**Product**
A folding quadcopter with a stabilised three-axis camera, 750 mm class (between opposite motors).

**Who and why**
Survey crews and experienced pilots who drive to a field, fly a live camera and sometimes lift a small load. Fixed frames this size don't fit in a car with the crew's other gear.

**Flight**
- Payload 1 kg, slung under the body
- Half an hour of hover without payload, keeping a fifth of the battery in reserve
- Full lift at least 1.5 times the loaded weight
- At most 5.5 kg ready to fly, without payload

**Size and handling**
- At most 1,350 mm across the turning propellers
- Folds by hand, without tools, into a 450 × 450 × 500 mm case with propellers and battery fitted
- At least 120 mm of ground clearance under everything but the landing gear
- Survives a landing on two feet at twice the loaded weight

**Camera**
- Looks from 20° up to straight down, and 120° to either side
- Holds the horizon through 30° of roll

**Must fit**
- Replacement motors: four M3 screws on a 25 mm circle
- Flight electronics: 30.5 mm square hole pattern, M3
- Customers' XT90 battery leads

**Environment and safety**
- Dry weather, grass and dust
- A person at the craft can stop the motors with a switch that doesn't rely on software

**Business**
- 300 craft a year
- Middle-priced: cost matters, but not ahead of safe flight
- Made by a small machine shop that also moulds and prints plastics. It neither stocks nor cuts carbon-fibre laminate, and assembly is by hand at a bench

# The design

**What the loads are**

I start with mass. I budget 4.8 kg ready to fly, so 5.8 kg with payload, or 57 N. In hover each rotor lifts 47/4 = 11.8 N empty and 14.2 N loaded. I size the structure for 30 N at each hub.

Landing turns out worse for the arms. Twice the loaded weight on two feet is 57 N a foot, and the feet stand well outside the arm roots. Both cases push the arm upward, and that decides the fold.

**Rotors, motors and battery**

Motors 750 mm apart on the diagonal leave 530 mm between neighbours. Propellers of 500 mm would leave only 30 mm between tips. At 380 mm, hover power rises by 450/380, or 18 %. I take 450 mm: tips pass about 80 mm apart, and the craft spans about 1,200 mm.

The ideal hover power is T^1.5/√(2ρA) = 65 W a rotor. With a rotor at 65 % and a motor near 87 %, that is 115 W, so 490 W for the craft with its electronics. Half an hour with a fifth in reserve needs 490 × 0.5/0.8 = 306 Wh. A six-cell 16 Ah pack holds 355 Wh and weighs 2.1 kg.

At 3,400 rpm, 100 W at the shaft is 0.28 N m; loaded hover needs about 0.34. A wound stator 50 mm across and 6 mm high, at 300 rpm/V, gives 0.032 N m per ampere: 0.45 N m rated at 14 A and 0.70 peak at 22 A. I estimate full thrust at 26 N, which takes 0.28 × 26/11.8 = 0.62 N m, so full throttle is for short bursts, at no more than 5,400 rpm. Direct drive needs no reducer. Two 695 bearings carry a 5 mm hardened shaft, whose head holds the bell down against the lift. A wave spring preloads both bearings with about 14 N.

**Folding an arm that is always pushed up**

Arms that swing flat are the obvious choice. But each upright hinge pin would have to resist the whole bending moment across its own short length, and any play in its bores would let the rotor rock.

So the arms fold down. Each pin lies 12.5 mm under the tube's axis, and the sleeve butts against a fork. Lift and landing both close that butt. The landing case gives 57 N × 264 mm = 15 N m at the butt, or about 570 N if the faces bear 26.5 mm above the pin. The 4 mm pin sees 570/(2 × 12.6 mm²) = 23 MPa. With the pin on top and the latch below, the latch would carry that force. Here it carries only the arm's weight when someone lifts the body: roughly 1.1 N m over 30.5 mm, or 36 N. A small sprung hook in 7075 does that and opens with a thumb. A second hook under the fork keeps the arm stowed.

The arms rise 6.5° toward their tips. The rotors therefore lean inward, which costs 0.6 % of lift.

Without carbon fibre I use phenolic laminate for tubes and plates. A 22 mm tube with a 1.5 mm wall has a section modulus of 464 mm³. Where it leaves the sleeve the landing gives 12.7 N m, so 27 MPa. A 1 mm wall would see 38 MPa and bend 40 % more. Stiffness is the real price. At 7 GPa the tip moves about 2.4 mm under 30 N, and with 0.4 kg out there the arm rings near 28 Hz. The rotor passes that speed while spinning up, so the controller's filters need flight tests.

**Standing on the ground**

Skids under the body would stand in the camera's view and on a base hardly wider than the plates. A leg under each pod puts the feet about 565 mm apart. The legs splay 13° from upright, so the ground presses them against their own butt faces. They use the arm's joint in a smaller size, with the same latch. They fold inward first, and a sprung ball holds them there.

**Body and pack**

An arm's 15 N m is best taken by two skins. Plates 2 mm thick and 30 mm apart turn it into a couple of about 500 N, shared by four M3 screws in each plate. The gap also takes the power board and, on soft mounts above it, the flight controller. Both use the 30.5 mm pattern.

The pack is 71 mm high. Inside the body it would more than double the gap, and underneath it would take the payload's place. It goes on top, on a tray with three straps. The satellite receiver stands behind it on a 70 mm mast, level with the pack's top. On a 40 mm mast the pack would hide the sky ahead up to about 40°, and the taller one adds nothing to the folded height.

**Pods and propellers**

The pod's top is laminate. Its floor is 7075 sheet, because it carries the leg and takes heat from the 40 A speed controller through a silicone pad.

At 5,400 rpm a 20 g blade with its centre 100 mm out pulls 0.02 × 0.1 × 565² = 640 N. Its glass-filled nylon eye has 39 mm² beside the pin, so 16 MPa. Each blade turns on a steel bush held in a hub below and a bar above. It swings 94° either way, so both blades can lie along the folded arm.

**Camera**

The camera hangs under the nose, with the pan axis upright, then roll, then tilt. A 100 g head 10 mm out of balance needs 0.01 N m. Each direct-drive motor is rated at 0.03. Hollow shafts carry the leads, printed lugs stop each axis 3° outside its range, and four silicone balls isolate the unit.

**How the pieces are made**

Three hundred craft need 1,200 arms' worth of parts. Forks, sleeves, clamps and hubs are milled from aluminium. Plates are routed, and the pod floors and hub bars are laser-cut. Blades (1,200 of each hand), pod shells and feet repay simple moulds, so they get draft or a parting land. The gimbal's links are needed only 300 a year and have awkward shapes, so they are printed in PA12 with no tooling. Motors' magnets and stators, bearings, radios, speed controllers and plugs are bought.

**Leads and the stop switch**

Each arm has a 16 AWG pair and a signal lead inside its tube. They slide through round-mouthed acetal bushes at the fold, with slack in the body. The bushes' 12 mm bore passes an XT30 plug, which is 10.8 mm across its rounded corners. A chafed pair could start a fire, so each arm has its own 30 A fuse, above its motor's 22 A peak. It is soldered to the power board behind the arm's socket. A latching button gates all four throttle signals in hardware, and a broken lead to it also stops the drives, even in flight.

**Assembly and service**

Motors, pods and legs are built on the bench, then joined to their tubes. Dowels through both ends of each tube set the arm's length and the motor's axis. The forks, boards and radios go on the bottom plate, and the arms are hooked on, pinned and plugged in. The top plate then closes the body with the gimbal already hung from it. The XT90 socket rests on its own posts, so lifting that plate doesn't disturb the pack's wiring. The propellers and pack go on last. A motor comes off with its pod top, after eight screws and one plug; four more screws part it from the plate.

**Check against the brief**

- Class and span: met, 750 mm and about 1,200 mm.
- Folded size: met as modelled, about 370 × 355 × 410 mm with the blades laid along the arms; to be checked again once the stop button has moved.
- Mass: 4.8 kg estimated; to be weighed.
- Payload: to be tested. It is slung from the four 22 × 6 mm slots in the bottom plate.
- Hover: 355 × 0.8/490 = 35 minutes by calculation; to be tested. With 1 kg aboard it falls to about 27.
- Lift: 4 × 26/57 = 1.8 times the loaded weight; to be tested.
- Ground clearance: met, 133 mm under the control aerials and about 157 under the gimbal at its lowest.
- Landing: to be tested. The 10 mm leg tube sees 37 MPa of bending at its socket and is the first thing I expect to break.
- Camera: met, 25° up to 90° down, 150° each side, 40° of roll.
- Motor, board and battery fits: met, with four M3 holes on a 25 mm circle in each pod top, M3 mounts on a 30.5 mm square, and an XT90 socket.
- Stop switch: missed. It bypasses the flight controller's software, but each speed controller's own firmware must still act on the lost signal. It also sits under the right side of the body, so a hand must reach in below the turning propellers. Before release the button must cut the drives' power without any firmware, and no single broken lead to it may drop the craft. It must also sit outside the propellers' reach, and its room in the case has to be worked out.
- Weather: to be tested in grass and dust. The motors and body are open, and varnish and bearing shields are the only seals.
- Cost: not costed.

One weak spot stays open. Four motors at peak draw about 90 A with the electronics, which is the XT90's full rating and leaves no margin. Full thrust needs only 0.62/0.032 = 19 A a motor. Before release the speed controllers must be limited to 20 A each, which brings the total to about 82 A, and the plug's heating measured at that.

The model that follows doesn't have the new stop circuit yet, nor the button's new place. Next:

1. Build the stop circuit and time it at full throttle. This holds up release.
2. Run an arm at its 22 A peak through the fuse, which must not blow in flight, then short the arm's leads behind it. This holds up release too.
3. Limit the speed controllers to 20 A each and measure the XT90's heating at full throttle. This also holds up release.
4. Weigh the stop circuit's parts and repeat the hover sum.

design.py (build123d, millimetres) builds the pieces and their assembly, and ends with product, the parts list, where each made piece names the folder of its shop programs. Its other words: bodies: what moves as one, the first standing still; joins: how the copies of a body hold; joints: a tree, each at 0 in the pose drawn; stops: copies that meet at the end of a range; followers: pushed along until they touch; springs: their two ends; cables: drawn only; order: each copy with the way it comes from, and how far; show: about six seconds of the product at work; yearly: how many are made in a year; spec: the ratings, loads, sizes and flows of such a product; drives: what moves each axis; tools: tool points with their payload; balances: it walks, flies, swims or balances; tolerances: datums, sizes and fits that matter, by piece. Part 1 of 3:

FILE: design.py
"""A folding quadcopter with a three-axis camera. The nose points to -y."""

import math
from collections import defaultdict, namedtuple
from functools import cache

from build123d import *


BASE = (Align.CENTER, Align.CENTER, Align.MIN)
TOP = (Align.CENTER, Align.CENTER, Align.MAX)
CUT = Mode.SUBTRACT
M3, M3_CORE, M3_CLOSE, M3_CLEAR = 3, 2.5, 3.2, 3.4
M2, M2_CLEAR = 2, 2.4
SHEET = 2
EDGE = 0.3  # lead-in of bores and shaft ends
PRESS, RUN, BOND = 0.02, 0.04, 0.04  # on the shaft's diameter

# Folding joints: x runs along the tube from the butt face, the latch lies on +z and the pin on -z
Fold = namedtuple("Fold", "tube tilt half top pin_z pin knuckle gap length floor back heel throat throat_top keel groove clip clip_t")
ARM_FOLD = Fold(tube=22, tilt=6.5, half=13, top=14, pin_z=-12.5, pin=4, knuckle=4.5, gap=16, length=41, floor=5, back=-16, heel=-21,
                throat=6.1, throat_top=8, keel=14, groove=3.2, clip=7, clip_t=0.6)
LEG_FOLD = Fold(tube=10, tilt=6.5, half=7, top=8, pin_z=-7.5, pin=3, knuckle=3.5, gap=8, length=41, floor=15, back=-16, heel=-16,
                throat=4.2, throat_top=4, keel=11, groove=2.3, clip=6, clip_t=0.6)
SLEEVE_WALL, HEAD_L, RIB_L, RIB_HALF = 1.5, 10, 19, 3.5
EAR_X, EAR_DROP, EAR_HALF, EAR_R, SPOT_D = 33, 4.5, 5, 4.5, 6.5
SLIT, SAW_D, SAW_END = 1, 40, 25
CORNER, FOLD_PLAY, LUG_PLAY, EAR_BLEND = 2.2, 0.2, 0.3, 6.2
KNUCKLE_LEAD = (140, 240)  # the arc of a knuckle that enters the fork first
CABLE_BORE, BUSH_D = 14, 6
LINER_D, LINER_BORE, LINER_L, LINER_FLANGE, LINER_FLANGE_T = CABLE_BORE - 0.1, 12, 37.5, 17, 1.5
LINER_BARB, LINER_NECK, LINER_MOUTH, LINER_COLLAR = CABLE_BORE + 0.6, 5, 0.8, (ARM_FOLD.tube - 0.2, 0.8)
PIN_HEAD, PIN_HEAD_T, PIN_TAIL = 2.5, 1.2, 2
CHEEK_HALF, CHEEK_H, CHEEK_L = 7, 7.5, 8
LATCH_X, LATCH_RISE, CATCH_X, DOWEL = 6, 4, -4, 3
DOWEL_GRIP = 0.03  # the undersize reamers for dowels
DOWEL_HOLE = DOWEL - DOWEL_GRIP
LATCH_W, LATCH_R, LATCH_TOP, LATCH_TAIL, LATCH_LIFT = 6, 3.8, 5.5, 11, 21
HOOK_GAP, HOOK_CORNER, HOOK_TOOTH, HOOK_NOSE, LATCH_BORE = 3.2, 1.1, 2, 16.5, DOWEL + RUN
SPRING_X, SPRING_SEAT, SPRING_SINK, SPRING_TOP = 7, 4.2, 1.5, 4
SPRING_RELIEF = 1  # below its seat, a latch's pocket is that much longer toward the tail, where the spring bends as the latch opens
SPRING_D, SPRING_WIRE, SPRING_COILS, SPRING_FREE = 3.8, 0.5, 9, 12.7  # 5.4 N as fitted
SPRING_L = SPRING_SINK + LATCH_RISE + SPRING_TOP
FORK_L, FORK_SCREWS = 42, [(x, y) for x in (-19, -34) for y in (-9, 9)]
FORK_FLANGE, FORK_WINDOW, HEEL_L = 6, (-38, -15), 10
LEG_FOOT_Z, LEG_SCREWS, LEG_THREAD = (LEG_FOLD.back, 12), (-11, 7), 7
LEG_WINDOW = [(-30, -7.5), (-23, -7.5), (-13, 3.5), (-30, 3.5)]
# A hook under each arm's fork drops behind the toe of the folded sleeve
STOW_AT, STOW_BOSS, STOW_REACH, STOW_TOOTH, STOW_TAIL = (-9.3, -24.5), 3.3, 7.4, 0.3, 11.5
TOE_L, TOE_ROOT, STOW_NOTCH = 13.5, 8.5, 4.6
# A sprung ball in each leg's fork drops into a notch of the knuckle, and draws the folded leg against its stop
DETENT_BALL, DETENT_BORE, DETENT_DEPTH, DETENT_BEYOND = 5, 5.1, 1.1, 4
DETENT_D, DETENT_WIRE, DETENT_COILS, DETENT_FREE, DETENT_L = 4.8, 0.8, 8, 15.5, 11

# Arms, pods and legs: a pod's origin is where the motor's axis meets the tube's
BUTT_R, ARM_L, TUBE_WALL = 135, 246, 1
ARM_WALL = 1.5
AZIMUTHS = (225, 315, 45, 135)  # front right, front left, rear left, rear right
GAP, POD_UP = 30, 13
POD_DOWN = GAP - POD_UP
CLAMP_X, CLAMP_L, CLAMP_W, CLAMP_SPLIT, CLAMP_R = -66, 28, 40, 1, 2
CLAMP_BOLTS, CLAMP_THREAD = [(x, y) for x in (-9.5, 9.5) for y in (-15.5, 15.5)], 7.5
CLAMP_END = CLAMP_X + CLAMP_L / 2
ARM_TUBE_FROM = ARM_FOLD.floor + 1
ARM_TUBE_L = ARM_L + CLAMP_END + 2 - ARM_TUBE_FROM
# A dowel through each end of the tube sets the arm's length and the motor's axis
KEY_D, KEY_SLIP, ROOT_KEY_X, ROOT_KEY_L, POD_KEY_Z, POD_KEY_L = 4, 4.05, 14, 26, -15.5, 28
POST_D, POST_THREAD, POST_EDGE = 5, 10, 0.2
POD_POSTS = [(x, y) for x in (-24, 24) for y in (-25, 25)]
POD_EAR, POD_NOSE, POD_SIDE = 4.5, 36, 32
SHELL_R, SHELL_WALL, SHELL_DRAFT = 31.9, 2, 1.5
LAMP_DROP, LAMP_D, LAMP_HEAD, LAMP_L, LAMP_STEM = 15, 8, 12, 12, 5
LAMP_R = SHELL_R - (LAMP_DROP - LAMP_HEAD / 2) * math.tan(math.radians(SHELL_DRAFT))
POD_VENTS = [(0, y) for y in (-19, 19)]
ESC, ESC_X, ESC_FEET, ESC_FOOT, ESC_THREAD = (42, 22, 10), 3, ((-17, 0), (17, 0)), (6, 1.2), 5
ESC_TOP = ESC_FOOT[1] + ESC[2] - POD_DOWN
PAD, PAD_R = (26, 20, 1.5), 2  # squeezed to the height of the controller's feet
MOTOR_PLUG_AT, MOTOR_PLUG, LAMP_PLUG_AT, LAMP_PLUG = (10, 0), (13, 5, 4), (-10, -2), (6, 4.5, 3)  # on the controller
LEG_X, LEG_DROP, LEG_TUBE_L, FOOT_H, FOOT_PLUG, FOOT_CORE = -31, 33, 192, 7, 8, 4

# Motor, from the pod's top: 24 slots, 28 poles
MOTOR_D, FLANGE_D, FLANGE_T, MOTOR_PCD = 56, 57, 2.4, 25
STATOR_D, STATOR_BORE, STATOR_Z, STACK, SLOTS, POLES = 50, 20, 4.9, 6, 24, 28
SHOULDER_D, TOWER_D, TOWER_H, LIP_D, COIL_END = 31, 17, 14, 11, 1.8
VENT_D, VENT_R, VENTS, YOKE_R, TOOTH_W = 7, 22, 6, 15.3, 1.8
SHAFT_D, BEARING_D, BEARING_W, SPACER_L, COLLAR_D = 5, 13, 4, 5, 7
SEAT_D, PILOT_D, RELIEF_D, RELIEF_W = SHAFT_D + 0.03, 6, 4.7, 0.7
JOURNAL_D = SHAFT_D - 0.01  # slides in both bearings, so that the wave spring can preload them
BEARING_TOP = 2 * BEARING_W + SPACER_L
SHAFT_FROM, SHAFT_TO, SHIM_T, CLIP_GROOVE, CLIP_D, CLIP_T = -2.8, 24, 0.5, 4, 9, 0.7
RING_BORE, RING_Z, RING_TOP, MAGNET_T = 53.6, 3.2, 12.5, 1.5
RIM_Z, BELL_H, BELL_HUB_D, BELL_BORE, BELL_ROOF, BELL_LEAD = 14, 21, 20, 51, 15.5, 0.2
MAGNET_GAP, COMB_W, COMB_H = 1, 0.9, 2  # a comb on the bell's spigot spaces the magnets, and sets their height
BELL_LIP = STATOR_Z + STACK - COMB_H
INDEX_AT, INDEX_D, INDEX_L, INDEX_HOLE = (12.6, 0), 2, 6, 2.05  # the dowel that brings the stator's leads over a vent
PRELOAD = (7.6, SHAFT_D + 0.1, 1.7)
SPOKES, SPOKE_W, SPOKE_SLOT, WINDOW_R = 5, 6.4, 2.2, (11.5, 25)

# Propeller, 450 mm, from the bell's top
PIVOT_R, HUB_W, HUB_T, HUB_POST, HUB_PCD, BAR_T = 18.5, 13, 4, 21, 12, 2.5
ROOT_R, ROOT_L, ROOT_T, WASHER_T = 7.5, 8.5, 4.5, 0.5
PIVOT_D, PIVOT_EYE, PIVOT_SPIGOT, PIVOT_FLANGE = 6, 6.25, 4.5, (8.5, 1)
WAVE_D, WAVE_BORE, WAVE_T, WAVE_FREE, WAVE_GAP = 12, 6.4, 0.3, 1.2, 0.7  # a bowed spring washer presses with 35 N, for 65 N mm of friction at each blade
HUB_H = HUB_T + ROOT_T + 2 * WASHER_T + WAVE_GAP
PITCH, MOST_TWIST, LAND = 155, 21, 0.8
# radius, leading edge, trailing edge, thickness
BLADE = [(38, 10, -24, 4.2), (58, 13, -27, 4), (80, 14, -25, 3.7), (104, 14, -21.5, 3.3), (128, 13.5, -18, 2.9), (152, 13, -15, 2.6),
         (176, 12, -12, 2.2), (200, 10.5, -9, 1.9), (225, 8.5, -6, 1.4)]
HANDS = (1, -1, 1, -1)  # anticlockwise from above is 1
ROTOR_ANGLES = (95, 84, 85, 87)

# Body: heights follow from the legs, which stand on z = 0
FOOT_REACH = LEG_FOLD.floor + LEG_TUBE_L + FOOT_H - LEG_FOLD.tube / 2
Z_ARM = round(LEG_FOLD.tube / 2 + FOOT_REACH * math.cos(math.radians(ARM_FOLD.tilt + LEG_FOLD.tilt))
              + (POD_DOWN + SHEET + LEG_DROP) * math.cos(math.radians(ARM_FOLD.tilt)) - (ARM_L + LEG_X) * math.sin(math.radians(ARM_FOLD.tilt)), 2)
Z_FLOOR = Z_ARM + ARM_FOLD.back
Z_ROOF = Z_FLOOR + GAP
Z_DECK = Z_ROOF + SHEET
NOTCH = (76, 96.5)
TOP_OUTLINE = [(32, -170, 14), (52, -149, 16), (64, -110, 24), (NOTCH[0], -NOTCH[1], 2), (NOTCH[1], -NOTCH[0], 2), (108, -64, 10), (106, -42, 14), (97, -24, 30),
               (95, 52, 30), (101, 72, 5), (NOTCH[1], NOTCH[0], 2), (NOTCH[0], NOTCH[1], 3), (75, 110, 8), (48, 138, 20)]
BOTTOM_OUTLINE = [(24, -104, 20), (NOTCH[0], -NOTCH[1], 3), (NOTCH[1], -NOTCH[0], 3), (91, -40, 30), (91, 40, 30), (NOTCH[1], NOTCH[0], 3), (NOTCH[0], NOTCH[1], 3), (24, 104, 20)]
TRAY_POSTS = [(x, y) for x in (-47, 47) for y in (-88, 88)]
SIDE_POSTS = [(-84, 20), (84, 20)]
SPACER_D, SPACER_H, SPACER_BORE = 6, 4, 3.2
TRAY_W, TRAY_FROM, TRAY_TO, TRAY_R = 108, -111, 97, 12
Z_TRAY = Z_DECK + SPACER_H
PACK, PACK_Y, PACK_R, GRIP, GRIP_R = (80, 186, 71), -7, 5, (64, 170, 2), 6
Z_PACK = Z_TRAY + SHEET + GRIP[2]
STRAP_W, STRAP_T, STRAP_Y, STRAP_SLOT = 20, 1.5, (-78, -10, 62), (3, 22)
STRAP_X = PACK[0] / 2 + STRAP_T / 2
HATCH, HATCH_R, STOW_D, STOW_R = (88, 88), 6, 18, 66
TRAY_WINDOWS, TRAY_WINDOW = [(x, y) for x in (-16, 16) for y in (-45, 26)], (20, 40)
TRAY_SLOTS, TRAY_SLOT = [(x, y) for x in (-48, 48) for y in (-54, -12, 30)], (4, 38)

# Electrics
BOARD_T, STACK_PITCH, POWER_BOARD, FLIGHT_BOARD, BOARD_R, BOARD_HOLE, MOUNT_H = 1.6, 30.5, 84, 60, 4, 3.2, 12
STACK_HOLES = [(x * STACK_PITCH / 2, y * STACK_PITCH / 2) for x in (-1, 1) for y in (-1, 1)]
Z_POWER = Z_FLOOR + SPACER_H
Z_FLIGHT = Z_POWER + BOARD_T + MOUNT_H
PLUG_AT, PLUG, PLUG_POLES, PLUG_SCREWS, PLUG_EAR = (68, 10), (10, 21), 11, 32, 6
SOCKET_POST_L = GAP - PLUG_EAR
RECEIVER_AT, RECEIVER, WHIPS, WHIP_D, WHIP_L = (0, 92), (30, 16, 6), [(-32, 92), (32, 92)], 6, 85
VIDEO_AT, VIDEO, AERIAL_D = (-65, 18), (30, 36, 9), 7
STEER_AT, STEER = (0, -76), (30, 24, 6)
GNSS_AT, GNSS = (0, 124), (28, 28, 9)
MAST_D, MAST_H, MAST_FOOT, MAST_SCREWS = 14, 70, (34, 16, 6), [(-12, 0), (12, 0)]
BUTTON_AT, BUTTON_L, PANEL_THREAD, PANEL_HOLE, LEAD_HOLE = (-68, -14), 12, 8, 8.2, 9
# Plugs of the flight controller: the edge that each faces, its place along it, and its pins, which key it against the other leads
ARM_PORT_X = 16
ARM_PORTS = [(270, -ARM_PORT_X), (270, ARM_PORT_X), (90, -ARM_PORT_X), (90, ARM_PORT_X)]
PORTS = {"power": (0, 0, 6), "satellite": (90, 6, 7), "receiver": (90, -6, 4), "video": (180, -14, 5), "button": (180, 14, 4), "gimbal": (270, 5, 3), "camera": (270, -5, 5)}
PORTS |= {f"arm {n}": (*place, 2) for n, place in enumerate(ARM_PORTS, 1)}
# XT30 sockets under the arms' ports: section, pins, body and nose beyond the pins, pegs
XT30, XT30_R, XT30_POLES, XT30_HOLE, XT30_BODY, XT30_NOSE, XT30_PEGS, XT30_PLUG_L = (10.2, 5.2), 32, 5, 1.9, 8, 6, (5, 5.5), 10
Z_SOCKET = Z_POWER + BOARD_T + XT30[1] / 2
FUSE, FUSE_BACK = (3.1, 10, 3.1), 8  # each arm's fuse lies across the board, that far behind its socket's pins
PACK_PAD_X, PACK_WIRE, POWER_PORT_Y = 36, 3.6, -12  # holes for 10 AWG
CLIP_R, BOW_R = 58, 79  # the slack of each arm's leads lies between its clip and its fork
FLOOR_VENTS, VENT_SLOT = [(0, y) for y in (-56, -46, 46, 56)], (22, 6)

# Gimbal
PAN_Y, BALL_AHEAD, BALL_DROP, BALL_R, BALL_WALL = -142, 20, 62, 26, 2
HANGER, HANGER_H, HANGER_Y, HANGER_SCREWS = (56, 54), 8, 2, (25, -20)
DAMPERS, DAMPER_H, DAMPER_NECK, PRINT_WALL = [(x, y) for x in (-19, 19) for y in (-16, 16)], 8, 5.5, 2
SERVO_D, SERVO_CASE, SERVO_L, SERVO_BORE, SERVO_PCD, SERVO_THREAD, SERVO_LEAD = 28, 4, 13, 6, 16, 3.5, 9
PAN_DROP, LINK_T, LINK_W, YOKE_BACK = 12, 3, 22, 30
BALL_LEFT, BALL_RIGHT, HOOD_D, HOOD_Y, LENS_D = -15, 20, 22, -29, 14
CAMERA, CAMERA_Y, SHELL_SCREWS = (19, 12, 19), -6, [(10, -15), (10, 15)]
YOKE_IN = SERVO_L - BALL_LEFT
CAMERA_SCREWS, CAMERA_THREAD = [(CAMERA_Y, z) for z in (-5.5, 5.5)], 4
PAN_RANGE, ROLL_RANGE, TILT_RANGE, OVERRUN = (-150, 150), (-40, 40), (-25, 90), 3  # lugs meet that far outside each range
LUG_HALF, LUG_T, LUG_H = 12, 2.5, 3  # degrees, and mm
IDLER_X, INSERT_D, INSERT_L, PRINT_PLAY = 22, 4, 4, 0.3  # the tilt bearing is bonded in that play, in line on its stub


def rounded(points):
    """A face through corners (x, y), or (x, y, radius)."""
    corners, edges, stops = [Vector(p[0], p[1]) for p in points], [], []
    for k, (point, here) in enumerate(zip(points, corners)):
        back, on = (corners[k - 1] - here).normalized(), (corners[(k + 1) % len(points)] - here).normalized()
        if len(point) < 3 or not point[2]:
            stops.append((here, None, here))
            continue
        half = math.acos(back.dot(on)) / 2
        reach = point[2] / math.tan(half)
        stops.append((here + back * reach, here + (back + on).normalized() * (point[2] / math.sin(half) - point[2]), here + on * reach))
    for (start, middle, end), following in zip(stops, stops[1:] + stops[:1]):
        if middle is not None:
            edges.append(Edge.make_three_point_arc(start, middle, end))
        if (following[0] - end).length > 1e-6:
            edges.append(Edge.make_line(end, following[0]))
    face = Face(Wire(edges))
    return face if face.normal_at().Z > 0 else -face


def both_sides(half):
    """An outline from its half at +x."""
    return half + [(-p[0], *p[1:]) for p in reversed(half)]


def turned(x, y, degrees):
    c, s = math.cos(math.radians(degrees)), math.sin(math.radians(degrees))
    return x * c - y * s, x * s + y * c


def ring_of(radius, count, start=0):
    return [turned(radius, 0, start + 360 * k / count) for k in range(count)]


def revolved(profile):
    """A round piece about z, from its corners (radius, z)."""
    with BuildPart() as piece:
        with BuildSketch(Plane.XZ) as section:
            add(rounded(profile))
        revolve(section.sketch, axis=Axis.Z)
    return piece.part


def tube_profile(outside, bore, length, edge=0.0):
    r, b = outside / 2, bore / 2
    if not edge:
        return [(b, 0), (r, 0), (r, length), (b, length)]
    return [(b, 0), (r - edge, 0), (r, edge), (r, length - edge), (r - edge, length), (b, length)]


@cache
def ring(outside, bore, length, edge=0.0):
    return revolved(tube_profile(outside, bore, length, edge))


def sector(inner, outer, height, start, end):
    """Part of a ring on z = 0, between two angles."""
    with BuildPart() as piece:
        with BuildSketch(Plane.XZ.rotated((0, 0, start))) as section:
            add(rounded(tube_profile(2 * outer, 2 * inner, height)))
        revolve(section.sketch, axis=Axis.Z, revolution_arc=end - start)
    return piece.part


def led_in(diameter, start, end):
    """A hole along z with a lead-in at each end."""
    r = diameter / 2
    return revolved([(0, start), (r + EDGE, start), (r, start + EDGE), (r, end - EDGE), (r + EDGE, end), (0, end)])


def plate(outline, holes, slots=()):
    """A flat piece from its outline, its holes [(diameter, places)] and its slots [((width, length), radius, places)]."""
    with BuildPart() as piece:
        with BuildSketch() as flat:
            add(outline)
            for diameter, places in holes:
                with Locations(*places):
                    Circle(diameter / 2, mode=CUT)
            for size, radius, places in slots:
                with Locations(*places):
                    if 2 * radius < min(size):
                        RectangleRounded(*size, radius, mode=CUT)
                    else:
                        SlotOverall(max(size), min(size), rotation=90 * (size[1] > size[0]), mode=CUT)
        extrude(flat.sketch, SHEET)
    return piece.part


# ---- Body

FORK_HOLES = [turned(BUTT_R + x, y, azimuth) for azimuth in AZIMUTHS for x, y in FORK_SCREWS]
HANGER_HOLES = [(0, PAN_Y + y) for y in HANGER_SCREWS]
PLUG_HOLES = [(PLUG_AT[0], PLUG_AT[1] + side * PLUG_SCREWS / 2) for side in (-1, 1)]
MAST_HOLES = [(GNSS_AT[0] + x, GNSS_AT[1] + y) for x, y in MAST_SCREWS]
TOP_HOLES = [(M3_CLOSE, FORK_HOLES), (M3_CLEAR, TRAY_POSTS + SIDE_POSTS + HANGER_HOLES + PLUG_HOLES + MAST_HOLES), (LEAD_HOLE, [GNSS_AT])]
BOTTOM_HOLES = [(M3_CLOSE, FORK_HOLES), (M3_CLEAR, TRAY_POSTS + SIDE_POSTS + STACK_HOLES + PLUG_HOLES), (PANEL_HOLE, [BUTTON_AT, *WHIPS]), (LEAD_HOLE, [VIDEO_AT]),
                (STOW_D, ring_of(STOW_R, 4, 45))]
TRAY_HOLES = [(M3_CLEAR, TRAY_POSTS)]
STOW_SEAT = STOW_AT[0] - SPRING_X


@cache
def make_top_plate():
    # The cut-out takes an XT90E panel socket, which stays on its posts when the plate is lifted
    return plate(rounded(both_sides(TOP_OUTLINE)), TOP_HOLES, [((PLUG[0] + 0.6, PLUG[1] + 0.6), 1.6, [PLUG_AT]), (HATCH, HATCH_R, [(0, 0)])])


@cache
def make_bottom_plate():
    # The boards' holes are the standard 30.5 mm stack; the four large holes take the feet of the folded legs, and the notches the hooks' springs
    with BuildSketch() as outline:
        add(rounded(both_sides(BOTTOM_OUTLINE)))
        with PolarLocations(BUTT_R, len(AZIMUTHS), min(AZIMUTHS)):
            SlotCenterToCenter(-2 * STOW_SEAT, STOW_NOTCH, mode=CUT)
    return plate(outline.sketch, BOTTOM_HOLES, [(VENT_SLOT, VENT_SLOT[1] / 2, FLOOR_VENTS)])


@cache
def make_tray():
    outline = rounded(both_sides([(TRAY_W / 2, TRAY_FROM, TRAY_R), (TRAY_W / 2, TRAY_TO, TRAY_R / 2)]))
    slots = [(side * STRAP_X, y) for side in (-1, 1) for y in STRAP_Y]
    return plate(outline, TRAY_HOLES, [(STRAP_SLOT, 1.1, slots), (TRAY_WINDOW, 5, TRAY_WINDOWS), (TRAY_SLOT, TRAY_SLOT[0] / 2, TRAY_SLOTS)])


@cache
def make_grip_pad():
    with BuildPart() as pad:
        with BuildSketch():
            RectangleRounded(GRIP[0], GRIP[1], GRIP_R)
        extrude(amount=GRIP[2])
    return pad.part


def standoff(length):
    with BuildPart() as post:
        add(revolved(tube_profile(POST_D, M3_CORE, length, POST_EDGE)))
        with Locations((0, 0, 0), (0, 0, length - POST_THREAD)):
            Cylinder(M3 / 2, POST_THREAD, align=BASE, mode=CUT)
    return post.part


@cache
def make_standoff():
    return standoff(GAP)


@cache
def make_socket_post():
    return standoff(SOCKET_POST_L)


@cache
def make_satellite_mast():
    """Lifts aerial and compass level with the pack's top; the lead runs down inside it."""
    flare = (GNSS[0] - MAST_D) / 2
    with BuildPart() as mast:
        with BuildSketch():
            SlotOverall(*MAST_FOOT[:2])
        extrude(amount=MAST_FOOT[2])
        add(revolved([(0, 0), (MAST_D / 2, 0), (MAST_D / 2, MAST_H - PRINT_WALL - flare), (GNSS[0] / 2, MAST_H - PRINT_WALL), (GNSS[0] / 2, MAST_H), (0, MAST_H)]))
        Cylinder(LEAD_HOLE / 2, MAST_H, align=BASE, mode=CUT)
        with Locations(*MAST_SCREWS):
            Cylinder(INSERT_D / 2, MAST_FOOT[2], align=BASE, mode=CUT)
    return mast.part


@cache
def make_spacer():
    return ring(SPACER_D, SPACER_BORE, SPACER_H)


# ---- Folding joints, in two sizes


def across(x, z, y=0):
    """A place whose own z runs along +y."""
    return Location((x, y, z), (-90, 0, 0))


def ear_z(fold):
    return -fold.tube / 2 - EAR_DROP


def saw_z(fold):
    return 1 - fold.tube / 2 - SAW_D / 2


def fork_pins(fold):
    """Where the fold pin and the catch lie in a fork, whose butt face leans by the tilt."""
    return turned(0, fold.pin_z, fold.tilt), turned(CATCH_X, fold.top + LATCH_RISE, fold.tilt)


def fork_wall(fold):
    """The back of a fork's throat, on whose heel the folded sleeve's keel stops."""
    return round(fork_pins(fold)[0][0] - fold.throat, 1)


def fold_range(fold):
    x, z = fork_pins(fold)[0]
    back, down = x - fork_wall(fold), z - fold.heel
    return round(fold.tilt - fold.keel + math.degrees(math.atan2(back, down) + math.acos(fold.knuckle / math.hypot(back, down))), 1)


def on_keel(fold, along):
    """A point of the keel, that far from the knuckle."""
    x, z = turned(along, -fold.knuckle, -fold.keel)
    return x, fold.pin_z + z


def sleeve(fold, pin_hole, keel_end):
    """The moving half: a slit socket for the tube, with the knuckle below and the latch's cheeks above."""
    r, cheek, ear = fold.tube / 2 + SLEEVE_WALL, fold.top + CHEEK_H, ear_z(fold) - EAR_R
    room, lug = fold.knuckle + LUG_PLAY, (fold.gap - FOLD_PLAY) / 2
    shoulder = math.degrees(math.atan2(RIB_HALF, fold.top) + math.acos(r / math.hypot(RIB_HALF, fold.top))) - 2
    with BuildPart() as piece:
        with BuildSketch(Plane.YZ.offset(HEAD_L)) as barrel:
            Circle(r)
            Rectangle(2 * EAR_HALF, -ear + 1, align=(Align.CENTER, Align.MAX))
            fillet(barrel.vertices().filter_by(lambda v: abs(abs(v.X) - EAR_HALF) < 0.01 and v.Y > ear), EAR_BLEND)
        extrude(barrel.sketch, fold.length - HEAD_L)
        with BuildSketch(Plane.YZ.offset(HEAD_L)) as rib:
            add(rounded(both_sides([turned(0, r, -shoulder), (RIB_HALF, fold.top)])))
        extrude(rib.sketch, RIB_L - HEAD_L)
        with Locations((HEAD_L, 0, 0)):
            Box(2 * HEAD_L, 2 * fold.half, 60, align=(Align.MAX, Align.CENTER, Align.CENTER))
        with BuildSketch(Plane.XZ) as side:
            add(rounded([(0, fold.pin_z), on_keel(fold, 0), *keel_end, (keel_end[-1][0], -r, CORNER), (EAR_X - EAR_R, -r, CORNER), (EAR_X - EAR_R, ear, 4), (EAR_X + EAR_R, ear, 4),
                         (EAR_X + EAR_R, -r, CORNER), (fold.length + 1, -r), (fold.length + 1, fold.top + 1), (HEAD_L + 1, fold.top + 1), (HEAD_L + 1, cheek),
                         (0, cheek, 1)]))
            with Locations((0, fold.pin_z)):
                Circle(fold.knuckle)
            fillet(side.vertices().sort_by_distance((0, fold.pin_z + fold.knuckle))[0], CORNER)
        extrude(side.sketch, fold.half + 1, both=True, mode=Mode.INTERSECT)
        with BuildSketch(Plane.XZ) as crown:
            add(rounded([(HEAD_L - 4, cheek + 1), (HEAD_L - 4, cheek), (HEAD_L, cheek, 3.5), (HEAD_L, fold.top + 1), (HEAD_L + 2, fold.top + 1), (HEAD_L + 2, cheek + 1)]))
        extrude(crown.sketch, fold.half + 1, both=True, mode=CUT)
        with Locations((0, 0, fold.top)):
            Box(30, LATCH_W + FOLD_PLAY, 20, align=BASE, mode=CUT)
        for way in (-1, 1):
            if fold.half > CHEEK_HALF:
                with Locations((0, way * (CHEEK_HALF + 5), fold.top)):
                    Box(30, 10, 20, align=BASE, mode=CUT)
            # Room for the fork's lugs
            with BuildSketch(Plane.XZ.offset(way * lug)) as relief:
                with Locations((0, fold.pin_z)):
                    Circle(room)
                    Rectangle(room, room, rotation=45, align=Align.MIN)
                with Locations((0, -r)):
                    Rectangle(2 * (HEAD_L + CORNER) + 1, 10, align=(Align.CENTER, Align.MAX))
            extrude(relief.sketch, way * 10, mode=CUT)
            with BuildSketch(Plane((0, 0, fold.pin_z), x_dir=(1, 0, 0), z_dir=(0, 0, 1))) as lead_in:
                add(rounded([(fold.knuckle - 2 * EDGE, way * (lug + EDGE)), (fold.knuckle + EDGE, way * (lug + EDGE)), (fold.knuckle + EDGE, way * (lug - 2 * EDGE))]))
            pin_axis = Axis((0, 0, fold.pin_z), (0, -1, 0))
            revolve(lead_in.sketch.rotate(pin_axis, KNUCKLE_LEAD[0]), pin_axis, KNUCKLE_LEAD[1] - KNUCKLE_LEAD[0], mode=CUT)
        with Locations(Location((fold.floor, 0, 0), (0, 90, 0))):
            Cylinder(fold.tube / 2, fold.length, align=BASE, mode=CUT)
        with Locations(Location((fold.length, 0, 0), (0, 90, 0))):
            Cone(fold.tube / 2, fold.tube / 2 + EDGE, EDGE, align=TOP, mode=CUT)
        add(across(0, fold.pin_z) * led_in(pin_hole, -lug, lug), mode=CUT)
        add(across(LATCH_X, fold.top + LATCH_RISE) * led_in(DOWEL_HOLE, -CHEEK_HALF, CHEEK_HALF), mode=CUT)
        with Locations(across(EAR_X, ear_z(fold))):
            Cylinder(M3 / 2, 40, mode=CUT)
            Cylinder(M3_CLEAR / 2, 20, align=BASE, mode=CUT)
        with Locations(across(EAR_X, ear_z(fold), EAR_HALF - 0.3)):
            Cylinder(SPOT_D / 2, 20, align=BASE, mode=CUT)
        with BuildSketch(Plane.XZ) as slit:
            SlotCenterPoint((SAW_END + 20, saw_z(fold)), (SAW_END, saw_z(fold)), SAW_D)
        extrude(slit.sketch, SLIT / 2, both=True, mode=CUT)
        with Locations((LATCH_X + SPRING_X, 0, fold.top - SPRING_SINK)):
            Cylinder(SPRING_SEAT / 2, 5, align=BASE, mode=CUT)
    return piece.part


def fork(fold, rear, window):
    """The fixed half: the butt face, two lugs for the pin and two cheeks for the catch, ahead of the outline `rear`."""
    pin, catch = fork_pins(fold)
    lean = lambda x, z, r=0: (*turned(x, z, fold.tilt), r)
    nape, lug_root = lean(-CHEEK_L, fold.top + 1)[0], (pin[0] - 1, pin[1] - math.sqrt(fold.knuckle ** 2 - 1))
    with BuildPart() as piece:
        with BuildSketch(Plane.XZ) as side:
            add(rounded([lug_root, pin, lean(0, fold.top + CHEEK_H, 1), lean(-CHEEK_L, fold.top + CHEEK_H, 3.5), (nape, fold.top, CORNER), *rear]))
            with Locations(pin):
                Circle(fold.knuckle)
            for corner in (lean(0, fold.pin_z + fold.knuckle), lug_root):
                fillet(side.vertices().sort_by_distance(corner)[0], CORNER)
            add(rounded(window), mode=CUT)
        extrude(side.sketch, fold.half, both=True)
        with BuildSketch(Plane.YZ.offset(fork_wall(fold))) as throat:
            add(rounded(both_sides([(fold.gap / 2, -30), (fold.gap / 2, fold.throat_top, CORNER)])))
        extrude(throat.sketch, 20, mode=CUT)
        with Locations((-5, 0, fold.top)):
            Box(17, LATCH_W + FOLD_PLAY, 20, align=BASE, mode=CUT)
        if fold.half > CHEEK_HALF:
            with Locations(*[(-5, way * (CHEEK_HALF + 5), fold.top) for way in (-1, 1)]):
                Box(30, 10, 20, align=BASE, mode=CUT)
        add(across(*pin) * led_in(fold.pin, -fold.half, fold.half), mode=CUT)
        add(across(*catch) * led_in(DOWEL_HOLE, -CHEEK_HALF, CHEEK_HALF), mode=CUT)
    return piece.part


@cache
def make_arm_sleeve():
    f = ARM_FOLD
    flank = f.pin_z - f.knuckle
    with BuildPart() as piece:
        add(sleeve(f, BUSH_D, [(*on_keel(f, TOE_L), 1), (TOE_L, flank), (TOE_ROOT, flank, CORNER)]))
        Cylinder(CABLE_BORE / 2, 4 * f.floor, rotation=(0, 90, 0), mode=CUT)
        with Locations(across(ROOT_KEY_X, 0)):
            Cylinder((KEY_D - DOWEL_GRIP) / 2, ROOT_KEY_L, mode=CUT)
    return piece.part


DETENT_OUT = LEG_FOLD.knuckle + DETENT_BALL / 2  # from the pin to the ball's centre
DETENT_X = fork_pins(LEG_FOLD)[0][0] - DETENT_OUT
DETENT_FLOOR = DETENT_X - math.sqrt(DETENT_BALL ** 2 - (DETENT_D - 2 * DETENT_WIRE) ** 2) / 2 - DETENT_L


@cache
def make_leg_socket():
    f = LEG_FOLD
    x, z = turned(DETENT_DEPTH - DETENT_OUT, 0, fold_range(f) - f.tilt + DETENT_BEYOND)
    keel = (HEAD_L + f.knuckle * math.sin(math.radians(f.keel))) / math.cos(math.radians(f.keel))
    with BuildPart() as piece:
        add(sleeve(f, f.pin, [(*on_keel(f, keel), 1)]))
        with Locations(across(x, f.pin_z + z)):
            Cylinder(DETENT_BALL / 2, f.gap, mode=CUT)
    return piece.part


@cache
def make_arm_fork():
    f, (hook_x, hook_z) = ARM_FOLD, STOW_AT
    window = [(x, z, CORNER) for x, z in zip((FORK_WINDOW[0], FORK_WINDOW[1], FORK_WINDOW[1], FORK_WINDOW[0]), (f.back + FORK_FLANGE,) * 2 + (f.top - FORK_FLANGE,) * 2)]
    heel = [(-HEEL_L, f.back, CORNER), (hook_x - 4.5, hook_z - STOW_BOSS, 3), (hook_x + 2.8, hook_z - STOW_BOSS, 3), (fork_wall(f), f.heel), (fork_wall(f), f.heel + 2, CORNER)]
    with BuildPart() as piece:
        add(fork(f, [(-FORK_L, f.top, 1), (-FORK_L, f.back, 1), *heel], window))
        Cylinder(CABLE_BORE / 2, 3 * FORK_L, rotation=(0, 90, 0), mode=CUT)
        with Locations(*FORK_SCREWS):
            Cylinder(M3 / 2, 2 * GAP, mode=CUT)
        # Cheeks, dowel and spring seat of the hook
        with Locations((hook_x, 0, f.heel)):
            Box(20, LATCH_W + FOLD_PLAY, 10, align=TOP, mode=CUT)
        with Locations(*[(hook_x, way * (CHEEK_HALF + 5), f.heel) for way in (-1, 1)]):
            Box(20, 10, 10, align=TOP, mode=CUT)
        add(across(*STOW_AT) * led_in(DOWEL_HOLE, -CHEEK_HALF, CHEEK_HALF), mode=CUT)
        with Locations((STOW_SEAT, 0, f.back + SPRING_SINK)):
            Cylinder(SPRING_SEAT / 2, SPRING_SINK, align=TOP, mode=CUT)
    return piece.part


@cache
def make_leg_fork():
    f, pod, (low, high) = LEG_FOLD, -LEG_DROP, LEG_FOOT_Z
    rear = [(-17, f.top, 8), (pod + 8, high, 6), (pod, high), (pod, low), (fork_wall(f), f.heel)]
    with BuildPart() as piece:
        add(fork(f, rear, [(x, z, CORNER) for x, z in LEG_WINDOW]))
        with Locations(*[Location((pod, 0, z), (0, 90, 0)) for z in LEG_SCREWS]):
            Cylinder(M3 / 2, LEG_THREAD, align=BASE, mode=CUT)
            Cylinder(M3_CORE / 2, LEG_THREAD + 1.5, align=BASE, mode=CUT)
        with Locations(Location((DETENT_FLOOR, 0, fork_pins(f)[0][1]), (0, 90, 0))):
            Cylinder(DETENT_BORE / 2, -DETENT_FLOOR, align=BASE, mode=CUT)
    return piece.part


@cache
def make_detent_spring():
    return revolved(tube_profile(DETENT_D, DETENT_D - 2 * DETENT_WIRE, DETENT_L))


STOW_FLOOR = ARM_FOLD.back + SPRING_SINK - SPRING_L - STOW_AT[1]  # of the spring's seat in the hook


@cache
def make_stow_hook():
    """About its pivot: the toe rides up the ramp, and then pulls below the pivot, which draws the hook shut; a finger lifts the tail to the plate."""
    roof, tail = ARM_FOLD.heel - STOW_AT[1], turned(-STOW_TAIL, ARM_FOLD.back - SHEET - STOW_AT[1], LATCH_LIFT)
    with BuildPart() as hook:
        with BuildSketch(Plane.XZ) as side:
            add(rounded([tail, (tail[0], -1.5, 1.5), (-2, -4, 10), (3, -6, 3), (STOW_REACH + 3.4, -6, 1.5), (STOW_REACH + 3.4, -3, 1), (STOW_REACH + 0.7, STOW_TOOTH), (STOW_REACH, STOW_TOOTH),
                         (STOW_REACH, -3.1, HOOK_CORNER), (STOW_BOSS, -3.1, HOOK_CORNER), (STOW_BOSS, 0), (2.8, roof), (-0.8, STOW_BOSS - 0.1, 3), (-3.5, tail[1], 3)]))
        extrude(side.sketch, LATCH_W / 2, both=True)
        add(across(0, 0) * led_in(LATCH_BORE, -LATCH_W / 2, LATCH_W / 2), mode=CUT)
        with Locations((-SPRING_X, 0, STOW_FLOOR)):
            Cylinder(SPRING_SEAT / 2, 5, align=BASE, mode=CUT)
    return hook.part


@cache
def make_latch():
    """A hook about its pivot: the ramped nose rides over the catch, and the thumb presses the tail."""
    face, slope = CATCH_X - LATCH_X - DOWEL / 2, LATCH_LIFT - 1  # the hook's face bears on the catch without play
    with BuildPart() as latch:
        with BuildSketch(Plane.XZ) as side:
            add(rounded([(-HOOK_NOSE, LATCH_TOP, 2), (-HOOK_NOSE, 1.6, 0.5), (face - 0.9, -HOOK_TOOTH), (face, -HOOK_TOOTH),
                         (face, DOWEL / 2, HOOK_CORNER), (face + HOOK_GAP, DOWEL / 2, HOOK_CORNER), (face + HOOK_GAP, -1, 1),
                         (-5, -LATCH_R, 1), (LATCH_R * math.tan(math.radians(slope / 2)), -LATCH_R, LATCH_R), (*turned(LATCH_TAIL, -LATCH_R, slope), 0.5),
                         (LATCH_TAIL + 0.6, LATCH_TOP, 2)]))
        extrude(side.sketch, LATCH_W / 2, both=True)
        add(across(0, 0) * led_in(LATCH_BORE, -LATCH_W / 2, LATCH_W / 2), mode=CUT)
        with Locations((SPRING_X, 0, SPRING_TOP)):
            Cylinder(SPRING_SEAT / 2, 10, align=TOP, mode=CUT)
        with BuildSketch(Plane.XY.offset(SPRING_TOP - SPRING_SINK)) as relief:
            with Locations((SPRING_X + SPRING_RELIEF / 2, 0)):
                SlotCenterToCenter(SPRING_RELIEF, SPRING_SEAT)
        extrude(relief.sketch, -10, mode=CUT)
    return latch.part


@cache
def make_latch_spring():
    return revolved(tube_profile(SPRING_D, SPRING_D - 2 * SPRING_WIRE, SPRING_L))


def pin_groove(fold):
    return 2 * fold.half + 0.1, 2 * fold.half + 0.15 + fold.clip_t


def pin_profile(fold):
    r, head, end = (fold.pin - RUN) / 2, (fold.pin + PIN_HEAD) / 2, 2 * fold.half + PIN_TAIL
    return [(0, -PIN_HEAD_T), (head - 0.2, -PIN_HEAD_T), (head, 0.2 - PIN_HEAD_T), (head, 0), (r, 0), (r, end - EDGE), (r - EDGE, end), (0, end)]


def fold_pin(fold):
    start, end = pin_groove(fold)  # for a DIN 6799 clip
    with BuildPart() as pin:
        add(revolved(pin_profile(fold)))
        add(revolved([(fold.groove / 2, start), (fold.pin, start), (fold.pin, end), (fold.groove / 2, end)]), mode=CUT)
    return pin.part


@cache
def make_arm_pin():
    return fold_pin(ARM_FOLD)


@cache
def make_leg_pin():
    return fold_pin(LEG_FOLD)


BUSH_L = ARM_FOLD.gap - FOLD_PLAY


@cache
def make_fold_bush():
    return ring(BUSH_D + PRESS, ARM_FOLD.pin, BUSH_L, EDGE)


LINER_PROFILE = [(LINER_D / 2 - 0.1, LINER_L), (LINER_D / 2, LINER_L - EDGE), (LINER_D / 2, LINER_NECK + 2.5), (LINER_BARB / 2, LINER_NECK + 0.5), (LINER_BARB / 2, LINER_NECK),
                 (LINER_D / 2, LINER_NECK), (LINER_D / 2, 0), (LINER_FLANGE / 2, 0), (LINER_FLANGE / 2, -LINER_FLANGE_T)]
SLEEVE_BUSH_END = ARM_FOLD.floor + LINER_COLLAR[1]
SLEEVE_BUSH_PROFILE = [(LINER_D / 2 - 0.1, 0), (LINER_D / 2, EDGE), (LINER_D / 2, ARM_FOLD.floor), (LINER_COLLAR[0] / 2, ARM_FOLD.floor), (LINER_COLLAR[0] / 2, SLEEVE_BUSH_END)]


@cache
def make_cable_bush():
    """Lines a fork's bore, through which the leads slide as the arm folds; its barb catches behind the fork's rear wall."""
    return revolved(LINER_PROFILE + [(LINER_BORE / 2, z, LINER_MOUTH) for z in (-LINER_FLANGE_T, LINER_L)])


@cache
def make_sleeve_bush():
    """Lines a sleeve's bore, over whose round mouth the leads bend; the tube's end shuts its collar in."""
    return revolved(SLEEVE_BUSH_PROFILE + [(LINER_BORE / 2, z, LINER_MOUTH) for z in (SLEEVE_BUSH_END, 0)])


# ---- Arms, pods and legs

# Each dowel's place along the tube, and its direction
TUBE_KEYS = [(ROOT_KEY_X - ARM_TUBE_FROM, (0, 1, 0)), (ARM_L + CLAMP_X - ARM_TUBE_FROM, (1, 0, 0))]


@cache
def make_arm_tube():
    with BuildPart() as tube:
        add(revolved(tube_profile(ARM_FOLD.tube, ARM_FOLD.tube - 2 * ARM_WALL, ARM_TUBE_L)))
        with Locations(*[Plane((0, 0, z), z_dir=along).location for z, along in TUBE_KEYS]):
            Cylinder(KEY_SLIP / 2, 2 * ARM_FOLD.tube, mode=CUT)
    return tube.part


@cache
def make_leg_tube():
    return revolved(tube_profile(LEG_FOLD.tube, LEG_FOLD.tube - 2 * TUBE_WALL, LEG_TUBE_L))


@cache
def make_foot():
    """A round-nosed plug, cored from its inner end."""
    r, plug = LEG_FOLD.tube / 2, LEG_FOLD.tube / 2 - TUBE_WALL
    return revolved([(0, FOOT_H), (r - 0.05, FOOT_H, r - 0.2), (r, 0), (plug + 0.3, 0), (plug + 0.2, 1 - FOOT_PLUG), (plug - 0.5, -FOOT_PLUG),
                     (FOOT_CORE / 2 + 0.2, -FOOT_PLUG), (FOOT_CORE / 2, FOOT_H - 3, 1.5), (0, FOOT_H - 3)])


def pod_outline():
    rear, (ear_x, ear_y) = CLAMP_X - CLAMP_L / 2, (POD_POSTS[-1][0] + POD_EAR, POD_POSTS[-1][1] + POD_EAR)
    half = [(rear, CLAMP_W / 2, CLAMP_R), (CLAMP_END + 2, CLAMP_W / 2, 20), (-ear_x + 1, ear_y, 8), (0, POD_SIDE + 1, 100), (ear_x - 1, ear_y + 0.5, POD_EAR), (POD_NOSE, 8, 30)]
    return rounded(half + [(x, -y, r) for x, y, r in reversed(half)])


CLAMP_HOLES = [(CLAMP_X + x, y) for x, y in CLAMP_BOLTS]
POD_HOLES = POD_POSTS + CLAMP_HOLES
ESC_HOLES = [(ESC_X + x, y) for x, y in ESC_FEET]
MOTOR_HOLES = ring_of(MOTOR_PCD / 2, 4, 45)
POD_TOP_HOLES = [(M3_CLEAR, POD_HOLES + MOTOR_HOLES), (LIP_D, [(0, 0)]), (VENT_D, ring_of(VENT_R, VENTS))]
POD_FLOOR_HOLES = [(M3_CLEAR, POD_HOLES + ESC_HOLES + [(LEG_X + z, 0) for z in LEG_SCREWS])]


@cache
def make_pod_top():
    # The motor's face: four M3 on a 25 mm circle
    return plate(pod_outline(), POD_TOP_HOLES)


@cache
def make_pod_floor():
    return plate(pod_outline(), POD_FLOOR_HOLES, [(VENT_SLOT, VENT_SLOT[1] / 2, POD_VENTS)])


def clamp_half(height, bolt_hole, key_hole):
    """Half of the tube's clamp, above the tube's axis."""
    with BuildPart() as clamp:
        with BuildSketch(Plane.XY.offset(CLAMP_SPLIT / 2)) as plan:
            RectangleRounded(CLAMP_L, CLAMP_W, CLAMP_R)
            with Locations(*CLAMP_BOLTS):
                Circle(bolt_hole / 2, mode=CUT)
        extrude(plan.sketch, height - CLAMP_SPLIT / 2)
        add(led_in(key_hole, 0, height), mode=CUT)
        Cylinder(ARM_FOLD.tube / 2, CLAMP_L, rotation=(0, 90, 0), mode=CUT)
    return clamp.part


@cache
def make_clamp_cap():
    return clamp_half(POD_UP, M3_CLEAR, KEY_SLIP)


@cache
def make_clamp_saddle():
    """Tapped from above for the clamp's screws, and from below for those of the pod's floor."""
    with BuildPart() as saddle:
        add(clamp_half(POD_DOWN, M3_CORE, KEY_D - DOWEL_GRIP))
        with Locations(*[(x, y, z) for x, y in CLAMP_BOLTS for z in (CLAMP_SPLIT / 2, POD_DOWN - CLAMP_THREAD)]):
            Cylinder(M3 / 2, CLAMP_THREAD, align=BASE, mode=CUT)
    return saddle.part


@cache
def shell_form(inset):
    """The pod's wall as a solid: a drum under the motor, and a neck that runs back to the clamp."""
    with BuildPart() as form:
        with BuildSketch() as plan:
            Circle(SHELL_R - inset)
            Rectangle(-CLAMP_END + 10, CLAMP_W - 2 * inset, align=(Align.MAX, Align.CENTER))
            fillet(plan.vertices().filter_by(lambda v: -SHELL_R < v.X < -1), 3 + inset)
        extrude(plan.sketch, GAP, taper=SHELL_DRAFT)
        split(bisect_by=Plane((CLAMP_END + 0.2, 0, 0), z_dir=(1, 0, -math.tan(math.radians(SHELL_DRAFT)))))
    return form.part


@cache
def make_pod_shell():
    with BuildPart() as shell:
        add(shell_form(0))
        add(shell_form(SHELL_WALL), mode=CUT)
        with Locations(Location((SHELL_R, 0, LAMP_DROP), (0, 90, 0))):
            Cylinder(LAMP_D / 2, 4 * SHELL_WALL, mode=CUT)
    return shell.part


@cache
def make_thermal_pad():
    with BuildPart() as pad:
        with BuildSketch():
            RectangleRounded(PAD[0], PAD[1], PAD_R)
        extrude(amount=PAD[2])
    return pad.part


# ---- Motor

MOTOR_BASE_OUTSIDE = [(FLANGE_D / 2 - EDGE, 0), (FLANGE_D / 2, EDGE), (FLANGE_D / 2, FLANGE_T), (SHOULDER_D / 2, FLANGE_T), (SHOULDER_D / 2, STATOR_Z),
                      ((STATOR_BORE - BOND) / 2, STATOR_Z), ((STATOR_BORE - BOND) / 2, STATOR_Z + STACK - EDGE), (STATOR_BORE / 2 - EDGE, STATOR_Z + STACK),
                      (TOWER_D / 2, STATOR_Z + STACK), (TOWER_D / 2, TOWER_H)]
MOTOR_BASE_INSIDE = [(BEARING_D / 2 + EDGE, 0), (BEARING_D / 2, EDGE), (BEARING_D / 2, BEARING_TOP), (LIP_D / 2, BEARING_TOP), (LIP_D / 2, TOWER_H)]
BELL_OUTSIDE = [((RING_BORE - BOND) / 2 - EDGE, BELL_LIP), ((RING_BORE - BOND) / 2, BELL_LIP + EDGE), ((RING_BORE - BOND) / 2, RING_TOP), (MOTOR_D / 2, RING_TOP),
                (MOTOR_D / 2, RIM_Z), (MOTOR_D / 2 - 2, RIM_Z + 0.9), (BELL_HUB_D / 2, BELL_H - 2), (BELL_HUB_D / 2, BELL_H)]
BELL_INSIDE = [(BELL_BORE / 2, BELL_LIP), (BELL_BORE / 2, 13.2), (16, BELL_ROOF), (SHAFT_D / 2, BELL_ROOF), (SHAFT_D / 2, BELL_H - BELL_LEAD), (SHAFT_D / 2 + BELL_LEAD, BELL_H)]
HUB_SCREWS = ring_of(HUB_PCD / 2, 2)
BEARING_SPACER_D = BEARING_D - 0.1
SHAFT_GROOVE = (-SHIM_T - CLIP_T - 0.05, -SHIM_T)  # for a DIN 6799 clip
SHAFT_RELIEF = (BELL_H - RELIEF_W, BELL_H)
SHAFT_ROUNDS = [(JOURNAL_D, SHAFT_FROM, BELL_ROOF), (SEAT_D, BELL_ROOF, BELL_H), (PILOT_D - RUN, BELL_H, SHAFT_TO)]  # journal, seat of the bell, head
BELL_SPACER = (COLLAR_D, SHAFT_D + 0.1, round(BELL_ROOF - BEARING_TOP - PRELOAD[2], 1))


@cache
def make_motor_base():
    # The tower takes two 695 bearings
    with BuildPart() as base:
        add(revolved(MOTOR_BASE_OUTSIDE + MOTOR_BASE_INSIDE[::-1]))
        for diameter, places in ((VENT_D, ring_of(VENT_R, VENTS)), (M3, MOTOR_HOLES)):
            with Locations(*places):
                Cylinder(diameter / 2, TOWER_H, align=BASE, mode=CUT)
        with Locations((*INDEX_AT, STATOR_Z)):
            Cylinder(INDEX_HOLE / 2, INDEX_L / 2, align=TOP, mode=CUT)
    return base.part


@cache
def bell_windows():
    """Five openings, and the slot that parts each spoke in two."""
    inner, outer = WINDOW_R
    with BuildSketch() as windows:
        Circle(outer)
        Circle(inner, mode=CUT)
        with PolarLocations(outer / 2 + 1, SPOKES):
            Rectangle(outer + 2, SPOKE_W, mode=CUT)
        fillet(windows.vertices(), 1.6)
        with PolarLocations((inner + outer) / 2 + 0.5, SPOKES):
            SlotOverall(outer - inner - 1, SPOKE_SLOT)
    return windows.sketch

@cache
def make_bell():
    # The propeller's face: two M3 on a 12 mm circle, round a 6 mm pilot
    with BuildPart() as bell:
        add(revolved(BELL_OUTSIDE + BELL_INSIDE[::-1]))
        extrude(bell_windows(), BELL_H, dir=(0, 0, 1), mode=CUT)
        with BuildSketch(Plane.XY.offset(BELL_LIP)) as pockets:
            Circle(MOTOR_D / 2)
            with PolarLocations(BELL_BORE / 2, POLES):
                Rectangle(4, COMB_W, mode=CUT)
        extrude(pockets.sketch, COMB_H, mode=CUT)
        with Locations(*HUB_SCREWS):
            Cylinder(M3 / 2, BELL_H, align=BASE, mode=CUT)
    return bell.part


@cache
def make_rotor_ring():
    return ring(MOTOR_D, RING_BORE, RING_TOP - RING_Z)


@cache
def make_bearing_spacer():
    return ring(BEARING_SPACER_D, LIP_D, SPACER_L)


@cache
def make_motor_shaft():
    """The head holds the bell down against the lift, and centres the hub."""
    with BuildPart() as shaft:
        add(revolved([(0, SHAFT_FROM), *[(diameter / 2, z) for diameter, *ends in SHAFT_ROUNDS for z in ends], (0, SHAFT_TO)]))
        rims = shaft.edges().filter_by(GeomType.CIRCLE).sort_by(Axis.Z)
        chamfer([rims[0], rims[-1]], EDGE)
        for diameter, (start, end) in ((CLIP_GROOVE, SHAFT_GROOVE), (RELIEF_D, SHAFT_RELIEF)):
            add(revolved([(diameter / 2, start), (SHAFT_D, start), (SHAFT_D, end), (diameter / 2, end)]), mode=CUT)
    return shaft.part


@cache
def make_bell_spacer():
    return ring(*BELL_SPACER)


@cache
def make_stator_core():
    with BuildPart() as core:
        with BuildSketch() as lamination:
            Circle(STATOR_D / 2)
            Circle(STATOR_D / 2 - 1, mode=CUT)
            with PolarLocations(STATOR_D / 2, SLOTS, 180 / SLOTS):
                Rectangle(4, 1.4, mode=CUT)
            with PolarLocations(YOKE_R + 4.4, SLOTS):
                Rectangle(9.6, TOOTH_W)
            Circle(YOKE_R)
            Circle(STATOR_BORE / 2, mode=CUT)
            with Locations(INDEX_AT):
                Circle(INDEX_HOLE / 2, mode=CUT)
        extrude(lamination.sketch, STACK)
    return core.part


@cache
def make_windings():
    with BuildPart() as coil:
        for radius, width in ((YOKE_R + 0.6, 3.8), (STATOR_D / 2 - 1.3, 5.6)):
            with BuildSketch(Plane.YZ.offset(radius)):
                with Locations((0, STACK / 2)):
                    RectangleRounded(width, STACK + 2 * COIL_END, 1.6)
        loft()
        Box(STATOR_D, TOOTH_W, STACK, align=(Align.MIN, Align.CENTER, Align.MIN), mode=CUT)
    with BuildPart() as windings:
        with PolarLocations(0, SLOTS):
            add(coil.part)
        add(revolved([(16.2, -1.2), (17.4, -1.2), (17.4, -0.3), (16.2, -0.3)]))  # the links from coil to coil
    return windings.part


@cache
def make_magnets():
    r = (RING_BORE - BOND) / 2
    with BuildPart() as magnets:
        with BuildSketch() as plan:
            Circle(r)
            Circle(r - MAGNET_T, mode=CUT)
            with PolarLocations(r - 1, POLES):
                Rectangle(3, MAGNET_GAP, mode=CUT)
        extrude(plan.sketch, STACK)
        add(ring(2 * r, 2 * r - 0.8, STACK - COMB_H - 0.2))
    return magnets.part


# ---- Propeller

PIVOTS = ring_of(PIVOT_R, 2)
PIVOT_END = HUB_H + BAR_T - 0.2
PIVOT_PROFILE = [((PIVOT_SPIGOT - RUN) / 2 - 0.2, PIVOT_END), ((PIVOT_SPIGOT - RUN) / 2, PIVOT_END - 0.2), ((PIVOT_SPIGOT - RUN) / 2, HUB_H),
                 ((PIVOT_D - RUN) / 2, HUB_H), ((PIVOT_D - RUN) / 2, HUB_T), ((PIVOT_D + 2 * PRESS) / 2, HUB_T - EDGE), ((PIVOT_D + 2 * PRESS) / 2, 0),
                 (PIVOT_FLANGE[0] / 2, 0), (PIVOT_FLANGE[0] / 2, -PIVOT_FLANGE[1])]
BLADE_SWING = round(math.degrees(math.atan2(HUB_W / 2, HUB_POST / 2 - PIVOT_R) - math.asin(ROOT_R / math.hypot(HUB_W / 2, PIVOT_R - HUB_POST / 2))), 1)


@cache
def make_hub():
    with BuildPart() as hub:
        with BuildSketch():
            SlotCenterToCenter(2 * PIVOT_R, HUB_W)
        extrude(amount=HUB_T)
        Box(HUB_POST, HUB_W, HUB_H, align=BASE)
        for diameter, places in ((PIVOT_D, PIVOTS), (M3_CLEAR, HUB_SCREWS), (PILOT_D, [(0, 0)])):
            with Locations(*places):
                Cylinder(diameter / 2, HUB_H, align=BASE, mode=CUT)
        for diameter, places in ((PIVOT_D, PIVOTS), (PILOT_D, [(0, 0)])):
            with Locations(*places):
                Cone(diameter / 2 + EDGE, diameter / 2, EDGE, align=BASE, mode=CUT)
    return hub.part


@cache
def hub_bar_blank():
    with BuildPart() as bar:
        with BuildSketch():
            SlotCenterToCenter(2 * PIVOT_R, HUB_W)
            with Locations(*HUB_SCREWS):
                Circle(M3_CLEAR / 2, mode=CUT)
        extrude(amount=BAR_T)
    return bar.part


@cache
def make_hub_bar():
    with BuildPart() as bar:
        add(hub_bar_blank())
        with Locations(*PIVOTS):
            Cylinder(PIVOT_SPIGOT / 2, BAR_T, align=BASE, mode=CUT)
    return bar.part


def chord_slope(radius):
    return min(PITCH / (2 * math.pi * radius), math.tan(math.radians(MOST_TWIST)))


def aerofoil(x, lead, trail, land, crown, slope, hand):
    """A flat-bottomed section about its chord, with a narrow land at each edge for the mould's parting."""
    at = lambda t, z: Vector(x, hand * (lead + (trail - lead) * t), (lead + (trail - lead) * t) * slope + z)
    steps = (0, 0.04, 0.14, 0.3, 0.5, 0.75, 1)
    rise = (0, 0.42, 0.83, 1, 0.88, 0.5, 0)
    upper = [at(t, land / 2 + crown * h) for t, h in zip(steps, rise)]
    return Wire([Edge.make_spline(upper, parameters=list(steps)), Edge.make_line(upper[-1], at(1, -land / 2)),
                 Edge.make_line(at(1, -land / 2), at(0, -land / 2)), Edge.make_line(at(0, -land / 2), upper[0])])


def blade(hand):
    """About its pivot, along +x."""
    sections = [aerofoil(r - PIVOT_R, lead, trail, LAND, thick - LAND, chord_slope(r), hand) for r, lead, trail, thick in BLADE]
    with BuildPart() as piece:
        with BuildSketch(Plane.XY.offset(-ROOT_T / 2)) as root:
            add(rounded([(ROOT_L, -ROOT_R), (ROOT_L, ROOT_R), (-ROOT_R, ROOT_R, ROOT_R), (-ROOT_R, -ROOT_R, ROOT_R)]))
            Circle(PIVOT_EYE / 2, mode=CUT)
        extrude(root.sketch, ROOT_T)
        add(Solid.make_loft([aerofoil(ROOT_L, ROOT_R, -ROOT_R, ROOT_T, 0, 0, hand), sections[0]], ruled=True))
        add(Solid.make_loft(sections))
    return piece.part


@cache
def make_blade_ccw():
    return blade(1)


@cache
def make_blade_cw():
    return blade(-1)


@cache
def make_pivot_bush():
    """Pressed up through the hub and spigoted in the bar, it takes the blade's pull in double shear; its screw clamps the bar solid on the shoulder."""
    return revolved(PIVOT_PROFILE + [(M3 / 2, -PIVOT_FLANGE[1]), (M3 / 2, PIVOT_END)])


@cache
def make_blade_washer():
    return ring(HUB_W, PIVOT_EYE, WASHER_T)


# ---- Gimbal: hanger, base and pan arm about the pan axis, from the top plate's underside; yoke and shells about the ball's centre

SERVO_HOLES = ring_of(SERVO_PCD / 2, 3, 90)
Z_BASE = -HANGER_H - DAMPER_H
Z_PAN = -PAN_DROP - SERVO_L
ROLL_Y = YOKE_BACK + LINK_T
ARM_Y = ROLL_Y + SERVO_L - BALL_AHEAD


def servo_face(place, depth, lead=False):
    """The holes of a link that is screwed to a gimbal motor, about that place's z; the case's side has one for the lead."""
    with BuildPart() as holes:
        Cylinder(SERVO_BORE / 2, 2 * depth)
        if lead:
            with Locations((0, -SERVO_LEAD)):
                Cylinder(2, 2 * depth)
        with Locations(*SERVO_HOLES):
            Cylinder(M2_CLEAR / 2, 2 * depth)
    return holes.part.moved(place)


# Each motor's frame has its origin on the case's back, and z toward the output
PAN_MOTOR = Location((0, 0, -PAN_DROP), (180, 0, 0))
ROLL_MOTOR = Location((0, ROLL_Y + SERVO_L, 0), (90, 0, 180))
TILT_MOTOR = Location(Plane((-YOKE_IN, 0, 0), x_dir=(0, 0, 1), z_dir=(1, 0, 0)))
BALL = Pos(0, -BALL_AHEAD, -BALL_DROP)
SKIRT_R, LUG_R = SERVO_D / 2 + 0.5 + PRINT_WALL, SERVO_D / 2 + 0.5
TILT_AXIS = Location(Plane((0, 0, 0), x_dir=(0, -1, 0), z_dir=(1, 0, 0)))  # x is the line of sight


def swept(limits):
    """The arc through which a stop lug passes."""
    return limits[0] - OVERRUN - LUG_HALF, limits[1] + OVERRUN + LUG_HALF
